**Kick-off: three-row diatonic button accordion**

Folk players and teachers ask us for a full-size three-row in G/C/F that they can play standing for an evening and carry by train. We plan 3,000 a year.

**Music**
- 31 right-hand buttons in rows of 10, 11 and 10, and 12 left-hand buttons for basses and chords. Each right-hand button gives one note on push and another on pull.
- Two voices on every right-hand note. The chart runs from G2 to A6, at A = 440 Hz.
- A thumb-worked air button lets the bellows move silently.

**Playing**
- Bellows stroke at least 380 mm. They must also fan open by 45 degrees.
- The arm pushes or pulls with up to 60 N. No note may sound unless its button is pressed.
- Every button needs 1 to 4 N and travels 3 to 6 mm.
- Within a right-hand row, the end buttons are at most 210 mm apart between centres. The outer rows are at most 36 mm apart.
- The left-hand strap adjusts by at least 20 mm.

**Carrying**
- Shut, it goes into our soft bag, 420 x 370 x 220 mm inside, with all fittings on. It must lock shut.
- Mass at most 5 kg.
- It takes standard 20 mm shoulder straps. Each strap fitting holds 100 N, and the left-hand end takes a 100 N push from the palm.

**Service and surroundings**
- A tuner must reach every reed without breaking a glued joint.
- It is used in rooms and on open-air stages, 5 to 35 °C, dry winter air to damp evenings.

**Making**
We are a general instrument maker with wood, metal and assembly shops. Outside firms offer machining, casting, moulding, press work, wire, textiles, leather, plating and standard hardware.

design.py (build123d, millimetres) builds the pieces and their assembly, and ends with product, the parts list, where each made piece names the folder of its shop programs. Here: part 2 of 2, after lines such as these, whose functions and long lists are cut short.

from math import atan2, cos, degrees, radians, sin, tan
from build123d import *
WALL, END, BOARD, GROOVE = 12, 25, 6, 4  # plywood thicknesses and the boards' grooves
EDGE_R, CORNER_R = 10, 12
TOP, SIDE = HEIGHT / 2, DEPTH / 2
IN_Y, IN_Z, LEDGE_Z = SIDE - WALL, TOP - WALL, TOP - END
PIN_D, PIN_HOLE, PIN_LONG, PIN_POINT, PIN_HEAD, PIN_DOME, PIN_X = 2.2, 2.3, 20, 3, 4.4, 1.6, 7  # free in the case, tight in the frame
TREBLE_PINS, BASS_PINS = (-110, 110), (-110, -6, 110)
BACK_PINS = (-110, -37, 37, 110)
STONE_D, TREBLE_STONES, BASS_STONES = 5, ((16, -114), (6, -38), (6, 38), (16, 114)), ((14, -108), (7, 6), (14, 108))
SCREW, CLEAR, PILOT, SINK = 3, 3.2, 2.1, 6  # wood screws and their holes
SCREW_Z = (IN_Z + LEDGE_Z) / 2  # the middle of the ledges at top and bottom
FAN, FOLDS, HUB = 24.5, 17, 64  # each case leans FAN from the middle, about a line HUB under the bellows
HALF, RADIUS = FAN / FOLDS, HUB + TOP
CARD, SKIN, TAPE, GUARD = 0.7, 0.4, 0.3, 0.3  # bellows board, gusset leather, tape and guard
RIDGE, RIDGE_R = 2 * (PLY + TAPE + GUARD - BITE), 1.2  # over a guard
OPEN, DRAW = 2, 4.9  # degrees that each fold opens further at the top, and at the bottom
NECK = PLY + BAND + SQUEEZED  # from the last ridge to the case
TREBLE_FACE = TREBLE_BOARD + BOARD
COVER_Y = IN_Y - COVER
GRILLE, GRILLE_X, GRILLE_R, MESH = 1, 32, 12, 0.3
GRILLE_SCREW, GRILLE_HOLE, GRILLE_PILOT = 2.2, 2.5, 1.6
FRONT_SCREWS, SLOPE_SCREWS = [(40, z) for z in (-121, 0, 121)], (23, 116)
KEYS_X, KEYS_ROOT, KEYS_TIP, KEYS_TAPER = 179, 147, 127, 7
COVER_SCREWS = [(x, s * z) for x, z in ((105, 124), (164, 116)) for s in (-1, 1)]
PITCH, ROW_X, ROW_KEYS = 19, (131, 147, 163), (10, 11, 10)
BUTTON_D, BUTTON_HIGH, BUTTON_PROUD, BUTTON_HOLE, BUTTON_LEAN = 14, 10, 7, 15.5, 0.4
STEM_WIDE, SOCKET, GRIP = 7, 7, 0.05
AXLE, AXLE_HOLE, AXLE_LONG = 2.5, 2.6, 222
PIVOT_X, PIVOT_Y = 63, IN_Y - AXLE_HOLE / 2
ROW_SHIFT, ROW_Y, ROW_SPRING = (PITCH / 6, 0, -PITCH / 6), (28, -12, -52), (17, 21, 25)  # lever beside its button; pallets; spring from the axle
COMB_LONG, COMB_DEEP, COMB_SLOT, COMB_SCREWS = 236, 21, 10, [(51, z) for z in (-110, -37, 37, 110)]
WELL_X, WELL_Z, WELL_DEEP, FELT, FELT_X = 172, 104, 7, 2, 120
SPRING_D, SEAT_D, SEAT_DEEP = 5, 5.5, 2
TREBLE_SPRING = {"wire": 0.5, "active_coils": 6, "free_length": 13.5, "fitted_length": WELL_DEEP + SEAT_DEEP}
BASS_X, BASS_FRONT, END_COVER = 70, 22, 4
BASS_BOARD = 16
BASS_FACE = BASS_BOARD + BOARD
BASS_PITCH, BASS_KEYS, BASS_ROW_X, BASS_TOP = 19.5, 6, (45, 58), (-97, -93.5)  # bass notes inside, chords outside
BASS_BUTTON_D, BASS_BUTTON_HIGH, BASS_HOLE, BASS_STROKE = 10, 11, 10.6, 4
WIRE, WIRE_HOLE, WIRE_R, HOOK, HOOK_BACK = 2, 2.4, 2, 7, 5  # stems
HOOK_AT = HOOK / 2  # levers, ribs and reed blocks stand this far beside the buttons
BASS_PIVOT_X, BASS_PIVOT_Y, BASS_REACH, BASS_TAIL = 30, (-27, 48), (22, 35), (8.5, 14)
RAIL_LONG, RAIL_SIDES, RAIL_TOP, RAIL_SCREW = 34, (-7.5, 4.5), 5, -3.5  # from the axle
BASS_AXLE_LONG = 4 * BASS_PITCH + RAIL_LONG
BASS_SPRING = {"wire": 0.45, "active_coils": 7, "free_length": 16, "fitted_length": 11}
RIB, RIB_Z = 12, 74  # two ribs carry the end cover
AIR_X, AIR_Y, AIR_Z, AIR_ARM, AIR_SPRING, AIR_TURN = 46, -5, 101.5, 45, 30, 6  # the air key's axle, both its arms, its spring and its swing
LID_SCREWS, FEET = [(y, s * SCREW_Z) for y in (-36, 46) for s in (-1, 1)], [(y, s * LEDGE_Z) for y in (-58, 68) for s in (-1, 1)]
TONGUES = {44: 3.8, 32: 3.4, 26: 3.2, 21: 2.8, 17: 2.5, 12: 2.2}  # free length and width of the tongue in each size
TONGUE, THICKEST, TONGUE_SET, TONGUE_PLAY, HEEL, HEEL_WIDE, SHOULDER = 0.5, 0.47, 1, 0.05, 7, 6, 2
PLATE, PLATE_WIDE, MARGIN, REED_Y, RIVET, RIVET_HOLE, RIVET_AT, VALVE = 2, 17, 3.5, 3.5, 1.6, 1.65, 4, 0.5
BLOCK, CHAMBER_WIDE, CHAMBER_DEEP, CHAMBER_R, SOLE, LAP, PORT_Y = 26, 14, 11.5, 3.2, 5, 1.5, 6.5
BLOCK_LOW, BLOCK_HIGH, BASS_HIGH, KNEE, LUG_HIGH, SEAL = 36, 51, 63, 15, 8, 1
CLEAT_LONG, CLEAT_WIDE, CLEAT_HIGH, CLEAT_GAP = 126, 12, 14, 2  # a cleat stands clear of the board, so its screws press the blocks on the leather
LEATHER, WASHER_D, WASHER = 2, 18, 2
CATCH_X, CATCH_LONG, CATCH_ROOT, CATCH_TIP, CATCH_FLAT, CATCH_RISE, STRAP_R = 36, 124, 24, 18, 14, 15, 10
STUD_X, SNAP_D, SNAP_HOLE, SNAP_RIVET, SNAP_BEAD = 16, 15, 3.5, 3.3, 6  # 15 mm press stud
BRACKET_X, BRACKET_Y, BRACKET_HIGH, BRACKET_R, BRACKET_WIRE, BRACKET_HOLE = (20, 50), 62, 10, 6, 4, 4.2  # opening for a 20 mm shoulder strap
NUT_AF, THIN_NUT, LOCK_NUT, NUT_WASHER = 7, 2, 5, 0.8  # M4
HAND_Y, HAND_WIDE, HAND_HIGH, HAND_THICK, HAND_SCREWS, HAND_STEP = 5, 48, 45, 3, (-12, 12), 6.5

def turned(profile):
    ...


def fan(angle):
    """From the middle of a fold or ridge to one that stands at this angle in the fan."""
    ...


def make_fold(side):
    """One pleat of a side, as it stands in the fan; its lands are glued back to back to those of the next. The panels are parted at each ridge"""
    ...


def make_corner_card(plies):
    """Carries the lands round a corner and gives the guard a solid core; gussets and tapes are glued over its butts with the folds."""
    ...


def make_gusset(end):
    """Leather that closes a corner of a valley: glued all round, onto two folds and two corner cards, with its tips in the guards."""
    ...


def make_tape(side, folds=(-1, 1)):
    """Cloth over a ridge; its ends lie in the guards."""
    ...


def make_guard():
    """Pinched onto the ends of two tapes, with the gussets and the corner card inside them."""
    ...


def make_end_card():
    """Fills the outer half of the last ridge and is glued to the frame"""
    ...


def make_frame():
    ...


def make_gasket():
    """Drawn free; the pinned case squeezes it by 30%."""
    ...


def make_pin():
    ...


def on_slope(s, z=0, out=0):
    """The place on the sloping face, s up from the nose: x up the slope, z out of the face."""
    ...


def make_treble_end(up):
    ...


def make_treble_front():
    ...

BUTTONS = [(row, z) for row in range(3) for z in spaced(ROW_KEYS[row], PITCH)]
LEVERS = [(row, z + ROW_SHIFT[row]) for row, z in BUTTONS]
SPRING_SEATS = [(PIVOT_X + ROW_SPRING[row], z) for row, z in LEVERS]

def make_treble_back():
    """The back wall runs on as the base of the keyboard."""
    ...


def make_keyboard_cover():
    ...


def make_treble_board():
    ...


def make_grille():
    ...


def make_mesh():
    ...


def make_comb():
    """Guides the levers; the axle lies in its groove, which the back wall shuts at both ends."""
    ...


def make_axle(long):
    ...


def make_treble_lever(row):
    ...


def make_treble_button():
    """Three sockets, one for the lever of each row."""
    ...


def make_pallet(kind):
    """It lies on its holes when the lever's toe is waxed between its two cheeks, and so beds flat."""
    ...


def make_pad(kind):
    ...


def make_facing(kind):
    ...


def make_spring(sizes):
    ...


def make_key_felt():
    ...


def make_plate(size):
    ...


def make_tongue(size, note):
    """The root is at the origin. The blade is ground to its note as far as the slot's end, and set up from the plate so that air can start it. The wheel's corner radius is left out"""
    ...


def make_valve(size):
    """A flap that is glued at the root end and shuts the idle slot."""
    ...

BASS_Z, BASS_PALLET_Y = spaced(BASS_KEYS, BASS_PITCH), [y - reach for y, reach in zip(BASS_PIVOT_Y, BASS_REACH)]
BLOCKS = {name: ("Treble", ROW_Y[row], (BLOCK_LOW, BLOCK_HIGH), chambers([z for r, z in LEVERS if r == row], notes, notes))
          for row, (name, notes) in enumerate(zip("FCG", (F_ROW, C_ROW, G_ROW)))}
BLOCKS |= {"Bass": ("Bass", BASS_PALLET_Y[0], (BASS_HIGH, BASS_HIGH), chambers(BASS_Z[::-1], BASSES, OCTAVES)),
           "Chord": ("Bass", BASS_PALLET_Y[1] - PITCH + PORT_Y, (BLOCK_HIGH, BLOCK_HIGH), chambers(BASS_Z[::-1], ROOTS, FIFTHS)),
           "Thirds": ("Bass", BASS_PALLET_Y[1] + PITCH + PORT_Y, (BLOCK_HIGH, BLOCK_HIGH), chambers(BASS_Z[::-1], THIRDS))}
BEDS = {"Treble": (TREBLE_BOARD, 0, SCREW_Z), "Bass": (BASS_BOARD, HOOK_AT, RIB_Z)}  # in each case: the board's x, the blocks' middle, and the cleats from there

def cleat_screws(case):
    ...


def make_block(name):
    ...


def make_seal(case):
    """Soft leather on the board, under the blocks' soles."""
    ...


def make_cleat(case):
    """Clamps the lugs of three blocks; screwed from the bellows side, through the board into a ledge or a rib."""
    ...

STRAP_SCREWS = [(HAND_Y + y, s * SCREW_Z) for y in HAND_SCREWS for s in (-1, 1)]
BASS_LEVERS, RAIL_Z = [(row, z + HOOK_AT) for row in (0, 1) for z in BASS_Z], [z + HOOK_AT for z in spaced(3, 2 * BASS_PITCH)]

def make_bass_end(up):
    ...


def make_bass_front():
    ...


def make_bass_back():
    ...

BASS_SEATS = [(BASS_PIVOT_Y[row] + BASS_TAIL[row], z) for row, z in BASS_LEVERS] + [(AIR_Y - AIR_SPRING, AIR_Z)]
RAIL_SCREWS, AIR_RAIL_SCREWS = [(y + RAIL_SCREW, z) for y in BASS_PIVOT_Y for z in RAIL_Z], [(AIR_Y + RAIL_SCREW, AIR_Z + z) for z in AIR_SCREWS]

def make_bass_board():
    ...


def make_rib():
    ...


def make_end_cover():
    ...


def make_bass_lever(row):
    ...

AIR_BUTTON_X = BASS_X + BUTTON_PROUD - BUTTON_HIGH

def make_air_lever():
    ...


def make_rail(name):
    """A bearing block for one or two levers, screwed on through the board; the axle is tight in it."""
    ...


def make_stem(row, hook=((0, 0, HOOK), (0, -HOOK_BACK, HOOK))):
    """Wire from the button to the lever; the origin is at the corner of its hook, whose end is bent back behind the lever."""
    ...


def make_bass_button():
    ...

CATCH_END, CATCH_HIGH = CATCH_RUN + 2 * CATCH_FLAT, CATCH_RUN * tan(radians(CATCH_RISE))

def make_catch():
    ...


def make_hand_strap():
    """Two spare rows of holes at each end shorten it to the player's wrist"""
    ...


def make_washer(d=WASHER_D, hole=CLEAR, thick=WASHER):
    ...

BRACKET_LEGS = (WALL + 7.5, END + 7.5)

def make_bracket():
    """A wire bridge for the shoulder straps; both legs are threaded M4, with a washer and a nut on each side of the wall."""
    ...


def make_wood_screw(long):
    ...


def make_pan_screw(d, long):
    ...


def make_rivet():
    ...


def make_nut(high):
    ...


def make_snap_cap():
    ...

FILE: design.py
def make_snap_socket():
    r, bore = SNAP_RIVET / 2 + 0.03, SNAP_BEAD / 2 + 0.08
    return Pos(0, 0, -LEATHER) * turned([(r, 0), (6.4, 0, 0.7), (6.4, -1.75, 0.7), (bore + 0.8, -1.75), (bore + 0.8, -3.5), (bore, -3.5), (bore, -0.4), (r, -0.4)])


def make_screw_stud():
    r = SNAP_BEAD / 2
    return turned([(0, 3.1), (r, 3.1, 0.7), (r, 1.6, 0.3), (r - 0.35, 1.2), (r - 0.35, 0.6), (6, 0.6), (6, 0), (SCREW / 2, 0), (SCREW / 2, -6), (0.1, -9), (0, -9)])


def make_stone():
    return turned([(0, 0), (STONE_D / 2, 0), (STONE_D / 2, 0.3), (STONE_D / 4, 1.8), (0, 1.8)])


def make_foot():
    return turned([(0, 0), (10, 0), (8.4, -12), (0, -12)])


if __name__ == "__main__":
    def facing(origin, z_dir, x_dir=None):
        return Plane(origin=origin, x_dir=x_dir, z_dir=z_dir).location

    def copies(piece, places, frame=Location()):
        return [frame * place * piece for place in places]

    upright = [Rot(0, FAN, 0) * Pos(NECK, 0, RADIUS), Rot(0, -FAN, 0) * Pos(-NECK, 0, RADIUS) * Rot(0, 180, 0)]
    corner_z = KEYS_TIP + EDGE_R * (tan(radians(KEYS_TAPER)) - 1 / cos(radians(KEYS_TAPER)))
    toe, heel = upright[0] * Pos(KEYS_X - EDGE_R, 0, -corner_z), upright[1] * Pos(BASS_X - EDGE_R, 0, TOP - EDGE_R)
    lean = Rot(0, degrees(atan2(toe.position.Z - heel.position.Z, toe.position.X - heel.position.X)), 0)
    stand = Pos(0, 0, EDGE_R - (lean * toe).position.Z) * lean
    treble, bass = (stand * case for case in upright)
    ridges = [stand * Pos(0, 0, RADIUS) * fan(FAN - 2 * HALF * k) for k in range(FOLDS + 1)]
    folds = [ridge * fan(-HALF) for ridge in ridges[:-1]]
    about = Rot(0, 0, 180)
    both = [Location(), about]
    end_ridges = [ridges[0], ridges[-1] * about]
    corners = [Pos(0, y * (SIDE - EDGE_R), z * (TOP - EDGE_R)) * Rot(degrees(atan2(-y, z)), 0, 0) for y in (-1, 1) for z in (-1, 1)]

    cases, outward, inward, front, back = {"Treble": treble, "Bass": bass}, (1, 0, 0), (-1, 0, 0), (0, -1, 0), (0, 1, 0)
    ends = [facing((0, 0, up * TOP), (0, 0, up), outward) for up in (1, -1)]
    pivots = [[Pos(PIVOT_X, PIVOT_Y, z) for r, z in LEVERS if r == row] for row in range(3)]
    buttons = [facing((ROW_X[row], COVER_Y - BUTTON_PROUD + BUTTON_HIGH, z), front, outward) for row, z in BUTTONS]
    seats = [treble * facing((x, IN_Y + TREBLE_SPRING["fitted_length"], z), front) for x, z in SPRING_SEATS]
    bass_pallets = [bass * facing((BASS_FACE, BASS_PALLET_Y[row], z), outward, back) for row, z in BASS_LEVERS]
    pallets = [treble * facing((TREBLE_FACE, ROW_Y[row], z), outward, back) for row, z in LEVERS] + bass_pallets[:BASS_KEYS]
    bass_pivots = [bass * Pos(BASS_PIVOT_X, BASS_PIVOT_Y[row], z) for row, z in BASS_LEVERS]
    bass_seats = [bass * facing((BASS_FACE - SEAT_DEEP, y, z), outward) for y, z in BASS_SEATS]
    hooks = [bass * Pos(BASS_ROW_X[row], BASS_PIVOT_Y[row], z - HOOK_AT) for row, z in BASS_LEVERS]
    bass_buttons = [bass * facing((BASS_ROW_X[row], BASS_TOP[row] + BASS_BUTTON_HIGH, z - HOOK_AT), front) for row, z in BASS_LEVERS]
    air_pivot, air_pallet = bass * Pos(AIR_X, AIR_Y, AIR_Z), bass * facing((BASS_FACE, AIR_Y + AIR_ARM, AIR_Z), outward, back)

    blocks = {name: cases[case] * facing((BEDS[case][0] - SEAL, y, BEDS[case][1]), front, (0, 0, 1)) for name, (case, y, *_) in BLOCKS.items()}
    reeds = {size: [(name, side, notes, at * facing((x, SOLE - LAP, side * (BLOCK + PLATE) / 2), (0, 0, side), back))
                    for name, at in blocks.items() for x, side, s, notes in BLOCKS[name][3] if s == size] for size in TONGUES}

    def plates(size):
        return copies(make_plate(size), [at for *_, at in reeds[size]])

    def roots(size, y, only=None):
        """The root of a slot on both faces of each plate of this size: the outer tongue sounds on the push, the inner on the pull."""
        return [at * Rot(turn, 0, 0) * Pos(MARGIN + size, y, PLATE / 2) for *_, notes, at in reeds[size] for turn, note in zip((0, 180), notes) if only in (None, note)]

    def tongues(size, note):
        return copies(make_tongue(size, note), roots(size, REED_Y, note))

    def valves(size):
        return copies(make_valve(size), roots(size, -REED_Y))

    def cleats(case):
        board, middle, half = BEDS[case]
        return copies(make_cleat(case), [facing((board - CLEAT_GAP, 0, middle + z), inward, back) for z in (-half, half)], cases[case])

    catches = [treble * end * Pos(CATCH_X, 0, 0) * Rot(0, 0, swing) for end, swing in zip(ends, (90, -120))]
    snaps = [at * Pos(CATCH_END, 0, CATCH_HIGH + LEATHER) for at in catches]
    brackets = [treble * Pos(0, BRACKET_Y, 0) * end for end in ends]
    over = [at * Pos(x, 0, 0) for at in brackets for x in BRACKET_X]
    under = [at * Pos(0, 0, -thick) * Rot(180, 0, 0) for at, thick in zip(over, (WALL, END) * 2)]
    washers = [at * Pos(0, 0, LEATHER) for at in catches] + [bass * facing((BASS_X + HAND_THICK, y, z), outward) for y, z in STRAP_SCREWS]

    pins = [case * facing((PIN_X, way * SIDE, z), (0, way, 0)) for case, row in ((treble, TREBLE_PINS), (bass, BASS_PINS)) for way, zs in ((-1, row), (1, BACK_PINS)) for z in zs]
    grille_screws = [facing((x, -SIDE - GRILLE, z), front) for x, z in FRONT_SCREWS] + [on_slope(s, z, GRILLE).location for s in SLOPE_SCREWS for z in (-SCREW_Z, SCREW_Z)]

    assembly = Compound(children=[
        treble * make_treble_board(),  # Treble board-1
        treble * make_treble_front(),  # Treble front-1
        treble * make_treble_back(),  # Treble back-1
        treble * make_treble_end(1),  # Treble top-1
        treble * make_treble_end(-1),  # Treble bottom-1
        treble * make_keyboard_cover(),  # Keyboard cover-1
        treble * make_grille(),  # Grille-1
        treble * make_mesh(),  # Grille mesh-1
        treble * make_comb(),  # Comb-1
        treble * Pos(PIVOT_X, PIVOT_Y, 0) * make_axle(AXLE_LONG),  # Treble axle-1
        treble * make_key_felt(),  # Key felt-1
        *copies(make_treble_lever(0), pivots[0], treble),  # Inner lever
        *copies(make_treble_lever(1), pivots[1], treble),  # Middle lever
        *copies(make_treble_lever(2), pivots[2], treble),  # Outer lever
        *copies(make_treble_button(), buttons, treble),  # Treble button
        *copies(make_spring(TREBLE_SPRING), seats),  # Treble spring
        *copies(make_pallet("pair"), pallets),  # Pallet
        *copies(make_pad("pair"), pallets),  # Pad
        *copies(make_facing("pair"), pallets),  # Facing
        bass * make_bass_board(),  # Bass board-1
        bass * make_bass_front(),  # Bass front-1
        bass * make_bass_back(),  # Bass back-1
        bass * make_bass_end(-1),  # Bass top-1
        bass * make_bass_end(1),  # Bass bottom-1
        bass * make_end_cover(),  # End cover-1
        *copies(make_rib(), [Pos(0, 0, HOOK_AT + z) for z in (-RIB_Z, RIB_Z)], bass),  # Rib
        *copies(make_rail("Bass"), [Pos(BASS_PIVOT_X, y, z) for y in BASS_PIVOT_Y for z in RAIL_Z], bass),  # Bass rail
        *copies(make_axle(BASS_AXLE_LONG), [Pos(BASS_PIVOT_X, y, HOOK_AT) for y in BASS_PIVOT_Y], bass),  # Bass axle
        *copies(make_bass_lever(0), bass_pivots[:BASS_KEYS]),  # Bass lever
        *copies(make_bass_lever(1), bass_pivots[BASS_KEYS:]),  # Chord lever
        *copies(make_stem(0), hooks[:BASS_KEYS]),  # Bass stem
        *copies(make_stem(1), hooks[BASS_KEYS:]),  # Chord stem
        *copies(make_bass_button(), bass_buttons),  # Bass button
        *copies(make_spring(BASS_SPRING), bass_seats),  # Bass spring
        *copies(make_pallet("chord"), bass_pallets[BASS_KEYS:]),  # Chord pallet
        *copies(make_pad("chord"), bass_pallets[BASS_KEYS:]),  # Chord pad
        *copies(make_facing("chord"), bass_pallets[BASS_KEYS:]),  # Chord facing
        air_pivot * make_rail("Air"),  # Air rail-1
        air_pivot * make_axle(RAIL_LONG),  # Air axle-1
        air_pivot * make_air_lever(),  # Air lever-1
        bass * facing((AIR_BUTTON_X, AIR_Y - AIR_ARM, AIR_Z), outward, back) * make_treble_button(),  # Air button-1
        air_pallet * make_pallet("air"),  # Air pallet-1
        air_pallet * make_pad("air"),  # Air pad-1
        air_pallet * make_facing("air"),  # Air facing-1
        treble * make_seal("Treble"),  # Treble seal-1
        bass * make_seal("Bass"),  # Bass seal-1
        *cleats("Treble"),  # Block cleat
        *cleats("Bass"),  # Bass cleat
        blocks["F"] * make_block("F"),  # F block-1
        blocks["C"] * make_block("C"),  # C block-1
        blocks["G"] * make_block("G"),  # G block-1
        blocks["Bass"] * make_block("Bass"),  # Bass block-1
        blocks["Chord"] * make_block("Chord"),  # Chord block-1
        blocks["Thirds"] * make_block("Thirds"),  # Thirds block-1
        *plates(44),  # Reed plate 44
        *plates(32),  # Reed plate 32
        *plates(26),  # Reed plate 26
        *plates(21),  # Reed plate 21
        *plates(17),  # Reed plate 17
        *plates(12),  # Reed plate 12
        *tongues(44, "G2"),  # Tongue 44 G2
        *tongues(44, "A2"),  # Tongue 44 A2
        *tongues(44, "Bb2"),  # Tongue 44 Bb2
        *tongues(44, "C3"),  # Tongue 44 C3
        *tongues(44, "D3"),  # Tongue 44 D3
        *tongues(44, "E3"),  # Tongue 44 E3
        *tongues(44, "F3"),  # Tongue 44 F3
        *tongues(32, "G3"),  # Tongue 32 G3
        *tongues(32, "A3"),  # Tongue 32 A3
        *tongues(32, "Bb3"),  # Tongue 32 Bb3
        *tongues(32, "B3"),  # Tongue 32 B3
        *tongues(32, "C4"),  # Tongue 32 C4
        *tongues(32, "Db4"),  # Tongue 32 Db4
        *tongues(32, "D4"),  # Tongue 32 D4
        *tongues(32, "Eb4"),  # Tongue 32 Eb4
        *tongues(32, "E4"),  # Tongue 32 E4
        *tongues(32, "F4"),  # Tongue 32 F4
        *tongues(26, "C4"),  # Tongue 26 C4
        *tongues(26, "D4"),  # Tongue 26 D4
        *tongues(26, "E4"),  # Tongue 26 E4
        *tongues(26, "F4"),  # Tongue 26 F4
        *tongues(26, "Gb4"),  # Tongue 26 Gb4
        *tongues(26, "G4"),  # Tongue 26 G4
        *tongues(26, "Ab4"),  # Tongue 26 Ab4
        *tongues(26, "A4"),  # Tongue 26 A4
        *tongues(26, "Bb4"),  # Tongue 26 Bb4
        *tongues(26, "B4"),  # Tongue 26 B4
        *tongues(26, "C5"),  # Tongue 26 C5
        *tongues(21, "C5"),  # Tongue 21 C5
        *tongues(21, "Db5"),  # Tongue 21 Db5
        *tongues(21, "D5"),  # Tongue 21 D5
        *tongues(21, "Eb5"),  # Tongue 21 Eb5
        *tongues(21, "E5"),  # Tongue 21 E5
        *tongues(21, "F5"),  # Tongue 21 F5
        *tongues(21, "G5"),  # Tongue 21 G5
        *tongues(17, "Gb5"),  # Tongue 17 Gb5
        *tongues(17, "G5"),  # Tongue 17 G5
        *tongues(17, "A5"),  # Tongue 17 A5
        *tongues(17, "Bb5"),  # Tongue 17 Bb5
        *tongues(17, "B5"),  # Tongue 17 B5
        *tongues(17, "C6"),  # Tongue 17 C6
        *tongues(17, "D6"),  # Tongue 17 D6
        *tongues(12, "B5"),  # Tongue 12 B5
        *tongues(12, "D6"),  # Tongue 12 D6
        *tongues(12, "E6"),  # Tongue 12 E6
        *tongues(12, "F6"),  # Tongue 12 F6
        *tongues(12, "G6"),  # Tongue 12 G6
        *tongues(12, "A6"),  # Tongue 12 A6
        *valves(44),  # Flap 44
        *valves(32),  # Flap 32
        *valves(26),  # Flap 26
        *valves(21),  # Flap 21
        *valves(17),  # Flap 17
        *copies(make_rivet(), [at * Pos(RIVET_AT, 0, TONGUE) for size in TONGUES for at in roots(size, REED_Y)]),  # Reed rivet
        *copies(make_frame(), (treble, bass)),  # Bellows frame
        *copies(make_gasket(), (treble, bass)),  # Gasket
        *copies(make_end_card(), end_ridges),  # End card
        *copies(make_fold("front"), [fold * side for fold in folds for side in both]),  # Long fold
        *copies(make_fold("top"), folds),  # Top fold
        *copies(make_fold("bottom"), folds),  # Bottom fold
        *copies(make_corner_card(2), [ridge * corner for ridge in ridges[1:-1] for corner in corners]),  # Corner card
        *copies(make_corner_card(1), [ridge * Pos(x, 0, 0) * corner for ridge, x in ((ridges[0], -CARD / 2), (ridges[-1], CARD / 2)) for corner in corners]),  # End corner card
        *copies(make_gusset("top"), [fold * side for fold in folds for side in both]),  # Top gusset
        *copies(make_gusset("bottom"), [fold * side for fold in folds for side in both]),  # Bottom gusset
        *copies(make_tape("front"), [ridge * side for ridge in ridges[1:-1] for side in both]),  # Long tape
        *copies(make_tape("top"), ridges[1:-1]),  # Top tape
        *copies(make_tape("bottom"), ridges[1:-1]),  # Bottom tape
        *copies(make_tape("front", (-1,)), end_ridges),  # Left end tape
        *copies(make_tape("back", (-1,)), end_ridges),  # Right end tape
        *copies(make_tape("top", (-1,)), end_ridges),  # Top end tape
        *copies(make_tape("bottom", (-1,)), end_ridges),  # Bottom end tape
        *copies(make_guard(), [ridge * corner for ridge in ridges for corner in corners]),  # Corner guard
        *copies(make_pin(), pins),  # Bellows pin
        *copies(make_catch(), catches),  # Bellows catch
        *copies(make_snap_cap(), snaps),  # Snap cap
        *copies(make_snap_socket(), snaps),  # Snap socket
        *copies(make_screw_stud(), [end * Pos(STUD_X, 0, 0) for end in ends], bass),  # Snap stud
        *copies(make_bracket(), brackets),  # Strap bracket
        *copies(make_washer(9, 4.3, NUT_WASHER), over + under),  # Bracket washer
        *copies(make_nut(THIN_NUT), [at * Pos(0, 0, NUT_WASHER) for at in over]),  # Bracket nut
        *copies(make_nut(LOCK_NUT), [at * Pos(0, 0, NUT_WASHER) for at in under]),  # Lock nut
        bass * facing((BASS_X, HAND_Y, 0), outward, (0, 0, 1)) * make_hand_strap(),  # Hand strap-1
        *copies(make_washer(), washers),  # Strap washer
        *copies(make_pan_screw(2.9, 13), [at * Pos(0, 0, WASHER) for at in washers[:2]]),  # Catch screw
        *copies(make_pan_screw(2.9, 25), [at * Pos(0, 0, WASHER) for at in washers[2:]]),  # Strap screw
        *copies(make_pan_screw(GRILLE_SCREW, 6.5), grille_screws, treble),  # Grille screw
        *copies(make_wood_screw(25), [facing((x, SIDE, z), back) for x, z in COMB_SCREWS], treble),  # Comb screw
        *copies(make_wood_screw(20), [facing((x, SIDE, z), back) for x, z in COVER_SCREWS], treble),  # Keyboard screw
        *copies(make_wood_screw(35), [at * facing((BEDS[case][0] - CLEAT_GAP - CLEAT_HIGH, y, z), inward) for case, at in cases.items() for y, z in cleat_screws(case)]),  # Cleat screw
        *copies(make_wood_screw(16), [facing((BASS_BOARD, y, z), inward) for y, z in RAIL_SCREWS + AIR_RAIL_SCREWS], bass),  # Rail screw
        *copies(make_wood_screw(16), [facing((BASS_X, y, z), outward) for y, z in LID_SCREWS], bass),  # Cover screw
        *copies(make_foot(), [facing((BASS_X, y, z), inward) for y, z in FEET], bass),  # Foot
        *copies(make_stone(), [case * facing((x, -SIDE, z), front) for case, stones in ((treble, TREBLE_STONES), (bass, BASS_STONES)) for x, z in stones]),  # Glass stone
    ])

    def named(kind, count, first=1):
        return [f"{kind}-{k}" for k in range(first, first + count)]

    def made(material, finish, *kinds, **more):
        return {kind: {"folder": kind.lower().replace(" ", "_"), "material": material, "finish": finish, **more} for kind in kinds}

    def point(place, *offset):
        return list((place * Pos(*offset or (0, 0, 0))).position)

    def way(place, *direction):
        return list(Vector(point(place, *direction)) - place.position)

    def put(names, place=None, *direction, travel=40):
        step = {"put": [names] if isinstance(names, str) else names}
        return step | {"from": way(place, *direction), "travel": travel} if place else step

    def put_by(group, place, *moves):
        return {"put": [group], "path": [way(place, *move) for move in moves]}

    def glued(pairs, how="glue"):
        return [[a, b, how] for a, b in pairs]

    def column(rows, n):
        return [row[n] for row in rows]

    def stack(prefix, n):
        return [f"{prefix} {kind}-{n}".strip().capitalize() for kind in ("pallet", "pad", "facing")]

    # Keys: 31 treble, 6 basses, 6 chords and the air key
    levers = [name for kind, count in zip(("Inner", "Middle", "Outer"), ROW_KEYS) for name in named(f"{kind} lever", count)]
    keys = [(f"key {k}", lever, *stack("", k), f"Treble button-{k}") for k, lever in enumerate(levers, 1)]
    basses = [(f"bass {k}", f"Bass lever-{k}", *stack("", len(keys) + k), f"Bass button-{k}", f"Bass stem-{k}") for k in range(1, BASS_KEYS + 1)]
    chords = [(f"chord {k}", f"Chord lever-{k}", *stack("chord", k), f"Bass button-{BASS_KEYS + k}", f"Chord stem-{k}") for k in range(1, BASS_KEYS + 1)]
    air = ("air", "Air lever-1", *stack("air", 1), "Air button-1")
    bodies, joins, joints, stops, loops, springs = {"treble": []}, [], [], [], [], []
    for _, lever, pallet, pad, face, *_ in (*keys, *basses, *chords, air):
        joins += glued([(pallet, lever), (pad, pallet), (face, pad)])
    for k, ((key, lever, pallet, pad, face, knob), (row, z)) in enumerate(zip(keys, LEVERS)):
        pivot = treble * Pos(PIVOT_X, PIVOT_Y, z)
        angle = degrees((WELL_DEEP - FELT) / (ROW_X[row] - PIVOT_X + STEM_WIDE / 2 - 1))
        bodies[key] = [lever, pallet, pad, face, knob]
        joins += glued([(knob, lever)])
        joints.append({"name": key, "type": "hinge", "on": "treble", "moves": key, "at": point(pivot), "axis": way(pivot, 0, 0, 1), "range": [0, angle]})
        stops += [{"joint": key, "at": 0, "between": [face, "Treble board-1"]}, {"joint": key, "at": angle, "between": [lever, "Key felt-1"]}]
        springs.append({"copy": f"Treble spring-{k + 1}", "from": ["treble", point(seats[k])], "to": [key, point(seats[k], 0, 0, TREBLE_SPRING["fitted_length"])]})
    for k, (key, lever, pallet, pad, face, knob, stem) in enumerate(basses + chords):
        crank, pivot = f"{key} crank", bass_pivots[k]
        bodies |= {key: [knob, stem], crank: [lever, pallet, pad, face]}
        joins.append([knob, stem, "press"])
        joints += [{"name": key, "type": "slide", "on": "bass", "moves": key, "at": point(bass_buttons[k]), "axis": way(pivot, 0, 1, 0), "range": [0, BASS_STROKE]},
                   {"name": crank, "type": "hinge", "on": "bass", "moves": crank, "at": point(pivot), "axis": way(pivot, 0, 0, 1)}]
        loops.append({"between": [crank, key], "type": "slot", "at": point(hooks[k], 0, 0, HOOK_AT), "axis": way(pivot, 0, 0, 1), "along": way(pivot, 1, 0, 0)})
        stops += [{"joint": key, "at": 0, "between": [face, "Bass board-1"]}, {"joint": key, "at": BASS_STROKE, "between": [knob, "Bass front-1"]}]
    bodies["air"] = list(air[1:])
    joins += glued([("Air button-1", "Air lever-1")])
    joints.append({"name": "air", "type": "hinge", "on": "bass", "moves": "air", "at": point(air_pivot), "axis": way(air_pivot, 0, 0, -1), "range": [0, AIR_TURN]})
    stops += [{"joint": "air", "at": at, "between": [name, "Bass board-1"]} for at, name in ((0, "Air facing-1"), (AIR_TURN, "Air lever-1"))]
    for k, (body, seat) in enumerate(zip([*(f"{key} crank" for key in column(basses + chords, 0)), "air"], bass_seats), 1):
        springs.append({"copy": f"Bass spring-{k}", "from": ["bass", point(seat)], "to": [body, point(seat, 0, 0, BASS_SPRING["fitted_length"])]})

    # Reeds: riveted, valved and waxed on, one side of a block at a time
    counts, sides, reed_steps, on_block = {}, {}, [], {name: [f"{name} block-1"] for name in blocks}

    def next_copy(kind):
        counts[kind] = counts.get(kind, 0) + 1
        return f"{kind}-{counts[kind]}"

    for size in TONGUES:
        for name, side, notes, _ in reeds[size]:
            plate, pair = next_copy(f"Reed plate {size}"), [next_copy(f"Tongue {size} {note}") for note in notes]
            rivets, flaps = [next_copy("Reed rivet") for _ in notes], [next_copy(f"Flap {size}") for _ in notes if size > min(TONGUES)]
            joins += glued([(plate, f"{name} block-1"), *((flap, plate) for flap in flaps)]) + glued([*zip(rivets, pair), *((rivet, plate) for rivet in rivets)], "stake")
            sides.setdefault((name, side), []).append((plate, pair, rivets, flaps))
            on_block[name] += [plate, *pair, *rivets, *flaps]
    for (name, side), units in sides.items():
        reed_steps.append({"group": f"{name} side {side}", "steps": [put(column(units, 0))] + [
            put([unit[part][face] for unit in units if unit[part]], blocks[name], 0, 0, side * (1 - 2 * face), travel=8) for part in (1, 2, 3) for face in (0, 1)]})
    reed_steps += [{"group": f"{name} block", "steps": [put(f"{name} block-1"), *(put(f"@{name} side {side}", at, 0, 0, side, travel=8) for side in (1, -1) if (name, side) in sides)]}
                   for name, at in blocks.items()]

    # Bellows: each ridge is a body that fans about its lower edge and draws away about its upper one; boards and gussets fold between the ridges
    ridge_bodies = ["treble", *(f"ridge {k}" for k in range(1, FOLDS)), "bass"]
    tapes = [[*named("Long tape", 2, 2 * k - 1), f"Top tape-{k}", f"Bottom tape-{k}"] for k in range(FOLDS + 1)]
    tapes[0], tapes[-1] = ([f"{kind} end tape-{n}" for kind in (*hands, "Top", "Bottom")] for n, hands in ((1, ("Left", "Right")), (2, ("Right", "Left"))))
    cards = [[*named("Long fold", 2, 2 * k + 1), f"Top fold-{k + 1}", f"Bottom fold-{k + 1}"] for k in range(FOLDS)]
    gussets = [[f"{end} gusset-{2 * k + n}" for n in (1, 2) for end in ("Bottom", "Top")] for k in range(FOLDS)]
    guards = [named("Corner guard", 4, 4 * k + 1) for k in range(FOLDS + 1)]
    cores = [named("End corner card", 4), *(named("Corner card", 4, 4 * k + 1) for k in range(FOLDS - 1)), named("End corner card", 4, 5)]
    slings = []

    def at_corners(pieces, four_sides):
        return [(piece, four_sides[n]) for piece, pair in zip(pieces, ((0, 3), (0, 2), (1, 3), (1, 2))) for n in pair]

    for k, body in enumerate(ridge_bodies):
        bodies[body] = tapes[k] + cores[k] + guards[k]
        joins += glued(at_corners(guards[k], tapes[k]), "clamp") + glued(at_corners(cores[k], tapes[k]))

    for k, (fold, beyond) in enumerate(zip(folds, [*cards[1:], ["End card-2"] * 4])):
        near, body, far = ridge_bodies[k], f"fold {k + 1}", ridge_bodies[k + 1]
        outer, inner = (k, k + 1) if k < FOLDS / 2 else (k + 1, k)
        bodies[body], bodies[ridge_bodies[outer]] = gussets[k], bodies[ridge_bodies[outer]] + cards[k]
        slings += [[name, near, far] for name in cards[k] + gussets[k]]
        joins += glued([*zip(cards[k], beyond), *zip(cards[k], tapes[k]), *zip(cards[k], tapes[k + 1]), *at_corners(gussets[k], cards[k]), *zip(gussets[k], cores[k]), *zip(gussets[k], cores[k + 1])])
        hinges = {outer: ("draw", 1, [0, DRAW], tapes[outer][2]), inner: ("fan", -1, [-OPEN, 2 * HALF], tapes[inner][3])}
        joints += [{"name": f"{name} {k + 1}", "type": "hinge", "on": on, "moves": moves, "at": point(fold, 0, 0, up * (TOP - RIDGE_R)), "axis": [0, 1, 0], "range": turn, "flexes": tape, "lifted": True}
                   for on, moves, (name, up, turn, tape) in ((near, body, hinges[k]), (body, far, hinges[k + 1]))]
        stops.append({"joint": f"fan {k + 1}", "at": 2 * HALF, "between": [guards[k][1], guards[k + 1][1]]})
    for n, ridge in ((1, 0), (2, -1)):
        joins += glued([*((name, f"Bellows frame-{n}") for name in (f"End card-{n}", f"Gasket-{n}", *tapes[ridge])), *((name, f"End card-{n}") for name in tapes[ridge] + cores[ridge])])
    joins += glued((card, "End card-1") for card in cards[0])
    round_about = ((0, -1, 0), (0, 1, 0), (0, 0, 1), (0, 0, -1))
    bellows_steps = [put("End card-1"), put(cores[0], ridges[0], -1, 0, 0)]
    bellows_steps += [put(names, place, -1, 0, 0) for k in range(FOLDS) for names, place in ((cards[k], folds[k]), (cores[k + 1], ridges[k + 1]))]
    bellows_steps += [put("End card-2", ridges[-1], -1, 0, 0)]
    bellows_steps += [put([name for names in gussets for name in names[2 * n:2 * n + 2]], stand, *round_about[n]) for n in (0, 1)]
    bellows_steps += [put(column(tapes, n), stand, *round_about[n]) for n in (0, 1)]
    bellows_steps += [put(names[n], ridge, *round_about[n]) for names, ridge in zip(tapes, ridges) for n in (2, 3)]
    bellows_steps += [put([name for names in guards[odd::2] for name in names[2 * n:2 * n + 2]], stand, *round_about[n]) for n in (0, 1) for odd in (0, 1)]
    bellows_steps += [put(f"{kind}-{n}", case, 1, 0, 0) for n, case in ((1, treble), (2, bass)) for kind in ("Bellows frame", "Gasket")]

    # Cases
    treble_blocks, bass_blocks = ([name for name in blocks if BLOCKS[name][0] == case] for case in cases)
    rails, treble_pins, rail_screws = named("Bass rail", 6), len(TREBLE_PINS + BACK_PINS), named("Rail screw", len(RAIL_SCREWS + AIR_RAIL_SCREWS))
    bodies["bass"] += ["End card-2", "Bellows frame-2", "Gasket-2", "End cover-1", "Air rail-1", "Air axle-1", "Hand strap-1", "Bass seal-1", *rails, *rail_screws, *named("Bass axle", 2),
                       *(f"Bass {wall}-1" for wall in ("board", "front", "back", "top", "bottom")), *named("Bass spring", len(bass_seats)), *sum((on_block[b] for b in bass_blocks), []),
                       *named("Rib", 2), *named("Bass cleat", 2), *named("Cleat screw", 4, 5), *named("Bellows pin", len(pins) - treble_pins, treble_pins + 1), *named("Snap stud", 2),
                       *named("Strap washer", 4, 3), *named("Strap screw", 4), *named("Cover screw", 4), *named("Foot", 4), *named("Glass stone", len(BASS_STONES), len(TREBLE_STONES) + 1)]
    case_steps = {}
    for name, case in cases.items():
        board, *walls = (f"{name} {part}-1" for part in ("board", "front", "back", "top", "bottom"))
        joins += glued([*((board, wall) for wall in walls), *((wall, end) for wall in walls[:2] for end in walls[2:]), (f"{name} seal-1", board)])
        flip = 1 if name == "Treble" else -1
        case_steps[name] = [put(board), *(put(wall, case, x, y, z * flip) for wall, (x, y, z) in zip(walls, round_about)), put(f"{name} seal-1", case, -1, 0, 0)]
    joins += glued([("Key felt-1", "Treble back-1"), ("Grille mesh-1", "Grille-1"), *((rib, f"Bass {part}-1") for rib in named("Rib", 2) for part in ("board", "front", "back")),
                    *((foot, "End cover-1") for foot in named("Foot", 4)),
                    *zip(named("Glass stone", 7), ["Treble front-1"] * len(TREBLE_STONES) + ["Bass front-1"] * len(BASS_STONES))])
    joins += glued([*((f"Bass axle-{k // 3 + 1}", rail) for k, rail in enumerate(rails)), ("Air axle-1", "Air rail-1"),
                    *((pin, f"Bellows frame-{1 + (k >= treble_pins)}") for k, pin in enumerate(named("Bellows pin", len(pins))))], "press")
    joins += glued([(f"Snap cap-{n}", f"{kind}-{n}") for n in (1, 2) for kind in ("Snap socket", "Bellows catch")], "stake")

    def pallet_group(name, rows, case):
        """Faced on the bench, then laid on their holes before the levers come."""
        return {"group": f"{name} pallets", "steps": [put(column(rows, 2)), put(column(rows, 3), case, -1, 0, 0), put(column(rows, 4), case, -1, 0, 0)]}

    def lever_group(name, rows, rail_names, axle):
        stems = [put(column(rows, 6), bass, 0, 0, -1, travel=HOOK + HOOK_BACK - 2)] if name != "air" else []
        return {"group": name, "steps": [put(rail_names), put(column(rows, 1), bass, 1, 0, 0), put(axle, bass, 0, 0, 1, travel=130), *stems]}

    def clamped(names, case, cleat, first_screw):
        return [*(put(f"@{name} block", case, -1, 0, 0, travel=50) for name in names), *(put(parts, case, -1, 0, 0, travel=80) for parts in (named(cleat, 2), named("Cleat screw", 4, first_screw)))]

    order = reed_steps + [
        pallet_group("treble", keys, treble), pallet_group("bass", basses, bass), pallet_group("chord", chords, bass), pallet_group("air", [air], bass),
        {"group": "action", "steps": [put(levers), put("Treble axle-1", treble, 0, 0, 1, travel=240), put_by("Comb-1", treble, (0, -6, 0), (-20, 0, 0)),
                                      put(named("Treble spring", len(keys)), treble, 0, 1, 0, travel=12)]},
        {"group": "grille", "steps": [put("Grille-1"), put("Grille mesh-1", treble, -1, 1, 0)]},
        *({"group": f"catch {n}", "steps": [put(f"Bellows catch-{n}"), put(f"Snap cap-{n}", at, 0, 0, 1), put(f"Snap socket-{n}", at, 0, 0, -1)]} for n, at in zip((1, 2), catches)),
        *({"group": f"bracket {n}", "steps": [put(f"Strap bracket-{n}"), *(put(named(kind, 2, 2 * n - 1), at, 0, 0, -1) for kind in ("Bracket nut", "Bracket washer"))]} for n, at in zip((1, 2), brackets)),
        lever_group("basses", basses, rails[:3], "Bass axle-1"), lever_group("chords", chords, rails[3:], "Bass axle-2"), lever_group("air", [air], ["Air rail-1"], "Air axle-1"),
        {"group": "bellows", "steps": bellows_steps},
        {"group": "bass", "steps": [
            *case_steps["Bass"], *(put(names, bass, 1, 0, 0, travel=BASS_X) for names in (named("Rib", 2), "@air pallets", f"Bass spring-{len(bass_seats)}", "@air", "Air button-1", "@bass pallets")),
            put_by("@basses", bass, (0, 21, 0), (BASS_X, 0, 0)), put("@chord pallets", bass, 1, 0, 0, travel=BASS_X), put_by("@chords", bass, (0, 17.5, 0), (BASS_X, 0, 0)),
            put(rail_screws, bass, -1, 0, 0), put(named("Bass spring", 2 * BASS_KEYS), bass, 1, 0, 0, travel=BASS_X), put(column(basses + chords, 5), bass, 0, -1, 0),
            *clamped(bass_blocks, bass, "Bass cleat", 5),
            *(put(names, bass, 1, 0, 0) for names in ("End cover-1", named("Cover screw", 4), named("Foot", 4), "Hand strap-1", named("Strap washer", 4, 3), named("Strap screw", 4))),
            *(put(f"Snap stud-{n}", bass * end, 0, 0, 1) for n, end in zip((1, 2), ends))]},
        *case_steps["Treble"], *(put(f"@bracket {n}", at, 0, 0, 1) for n, at in zip((1, 2), brackets)),
        *(put_by(name, at, (0, 0, 9), (60 * (-1) ** k, 0, 0)) for k, at in enumerate(under, 1) for name in (f"Bracket washer-{len(over) + k}", f"Lock nut-{k}")),
        *clamped(treble_blocks, treble, "Block cleat", 1),
        put("Key felt-1", treble, 0, -1, 0), put("@treble pallets", treble, 1, 0, 0, travel=60), put_by("@action", treble, (0, -10, 0), (70, 0, 0)), put(named("Comb screw", 4), treble, 0, 1, 0),
        put(column(keys, 5), treble, 0, -1, 0), put("Keyboard cover-1", treble, 0, -1, 0), put(named("Keyboard screw", 4), treble, 0, 1, 0),
        put("@grille", treble, 1, -1, 0, travel=60), put(named("Grille screw", 3), treble, 0, -1, 0), put(named("Grille screw", 4, 4), treble * on_slope(0).location, 0, 0, 1),
        put("@bellows", treble, -1, 0, 0), put("@bass", bass, 1, 0, 0, travel=70),
        *(put([name for name, at in zip(named("Bellows pin", len(pins)), pins) if at.position.Y * side > 0], stand, 0, side, 0) for side in (-1, 1)),
        *(put(name, at, 0, 0, 1) for n, at in zip((1, 2), catches) for name in (f"@catch {n}", f"Strap washer-{n}", f"Catch screw-{n}")),
        put(named("Glass stone", 7), stand, 0, -1, 0)]

    def fingers(down, up=()):
        return {"move": dict.fromkeys(up, 0) | {joint["name"]: joint["range"][1] for joint in joints if joint["name"] in down}, "seconds": 0.3}

    def arm(fan_by, draw_by, seconds):
        return {"move": {f"{name} {k + 1}": turn for k in range(FOLDS) for name, turn in (("fan", fan_by), ("draw", draw_by))}, "seconds": seconds}

    push, pull = ("key 13", "key 14", "key 15", "bass 5", "chord 5"), ("key 14", "key 16", "key 17", "bass 5", "chord 5")  # C major, then G seventh
    RED = "#8c0a0a paint"
    product = {
        "name": "Three-row diatonic button accordion", "yearly": 3000,
        "pieces": {
            **made("plywood", RED, *(f"{case} {wall}" for case in cases for wall in ("front", "back", "top", "bottom")), "Keyboard cover", "End cover", "Bellows frame"),
            **made("plywood", "maple", "Treble board", "Bass board"),
            **made("maple", "maple", "Comb", "Block cleat", "Bass cleat", "Bass rail", "Air rail", "Rib"),
            **made("spruce", "spruce", *(f"{name} block" for name in BLOCKS)),
            **made("aluminium 5052-H32", RED, "Grille"),
            **made("aluminium 5052-H32", "aluminium", *(f"{kind} lever" for kind in ("Inner", "Middle", "Outer", "Bass", "Chord", "Air")), *(f"Reed plate {size}" for size in TONGUES)),
            **made("spring steel", "spring steel", *(kind for kind in counts if kind.startswith("Tongue")), "Treble spring", "Bass spring"),
            **made("stainless steel 304", "stainless steel", "Treble axle", "Bass axle", "Air axle", "Strap bracket"),
            **made("stainless steel 304", "stainless steel", "Bass stem", "Chord stem", set=True),
            **made("ABS", "#f4f1e8 plastic", "Treble button", "Bass button", "Pallet", "Chord pallet", "Air pallet"), **made("ABS", "#f4f1e8 plastic", "Air button", folder="treble_button"),
            **made("leather", "#d9b98a leather", "Facing", "Chord facing", "Air facing", "Treble seal", "Bass seal", *(f"Flap {size}" for size in list(TONGUES)[:-1])),
            **made("leather", "#f2eee6 leather", "Top gusset", "Bottom gusset"),
            **made("leather", "#1c1c1c leather", "Bellows catch", "Hand strap"),
            **made("fabric", "#ece6de fabric", "Long fold", "Top fold", "Bottom fold"),
            **made("card", "#ece6de card", "End card", "Corner card", "End corner card"),
            **made("fabric", "#e0180e fabric", "Long tape", "Top tape", "Bottom tape", *(f"{kind} end tape" for kind in ("Left", "Right", "Top", "Bottom"))),
            **made("fabric", "#c9c9c6 fabric", "Grille mesh"), **made("felt", "#7a1018 felt", "Key felt", "Pad", "Chord pad", "Air pad"), **made("foam", "#151515 foam", "Gasket"),
            **made("steel DC01", "chrome", "Corner guard"), **made("steel DC01", "nickel", "Strap washer"), **made("cold-heading steel C10C", "nickel", "Bellows pin"),
            "Reed rivet": {"bought": "RIVET 1.6x2.5"}, "Foot": {"bought": "FOOT 20x12"},
            "Bracket washer": {"bought": "ISO7089 M4"}, "Bracket nut": {"bought": "ISO4035 M4"}, "Lock nut": {"bought": "ISO10511 M4"},
            "Catch screw": {"bought": "TAPPING 2.9x13"}, "Strap screw": {"bought": "TAPPING 2.9x25"}, "Grille screw": {"bought": "TAPPING 2.2x6.5", "finish": "nickel"},
            **{f"{kind} screw": {"bought": f"WOOD 3x{long}"} for kind, long in (("Comb", 25), ("Keyboard", 20), ("Cleat", 35), ("Rail", 16), ("Cover", 16))},
            **{f"Snap {part}": {"bought": "press stud 15 mm, brass, for leather 1.2-2.4 mm", "material": "brass", "finish": "nickel", "grams": 0.7} for part in ("cap", "socket")},
            "Snap stud": {"bought": "screw stud for a 15 mm press stud", "material": "brass", "finish": "nickel", "grams": 1.5, "threads": [{"male": True, "d": SCREW, "pitch": -1.35, "from": [0, 0, 0], "to": [0, 0, -9]}]},
            "Glass stone": {"bought": "flat-back glass stone 5 mm, foiled", "material": "glass", "finish": "chrome", "grams": 0.06}},
        "bodies": bodies, "joins": joins, "joints": joints, "stops": stops, "loops": loops, "springs": springs, "slings": slings, "order": order,
        "show": [fingers(push), arm(2 * HALF, 0, 1.5), fingers(pull, push), arm(-OPEN, DRAW, 2.5), fingers(("air",), pull), arm(0, 0, 1.2), fingers((), ("air",))],
        "stands": False,
        "spec": {"grams": 4100, "loads": [{"on": "End cover-1", "newtons": 100, "way": way(bass, -1, 0, 0), "at": point(bass, BASS_X, HAND_Y, 0)},
                                          {"on": "Strap bracket-1", "newtons": 100, "way": way(treble, 0, 1, 0), "at": point(brackets[0], sum(BRACKET_X) / 2, 0, BRACKET_HIGH)}]}}
    product["pieces"]["Strap bracket"]["threads"] = [{"male": True, "d": BRACKET_WIRE, "pitch": 0.7, "from": [x, 0, 3], "to": [x, 0, -leg]} for x, leg in zip(BRACKET_X, BRACKET_LEGS)]
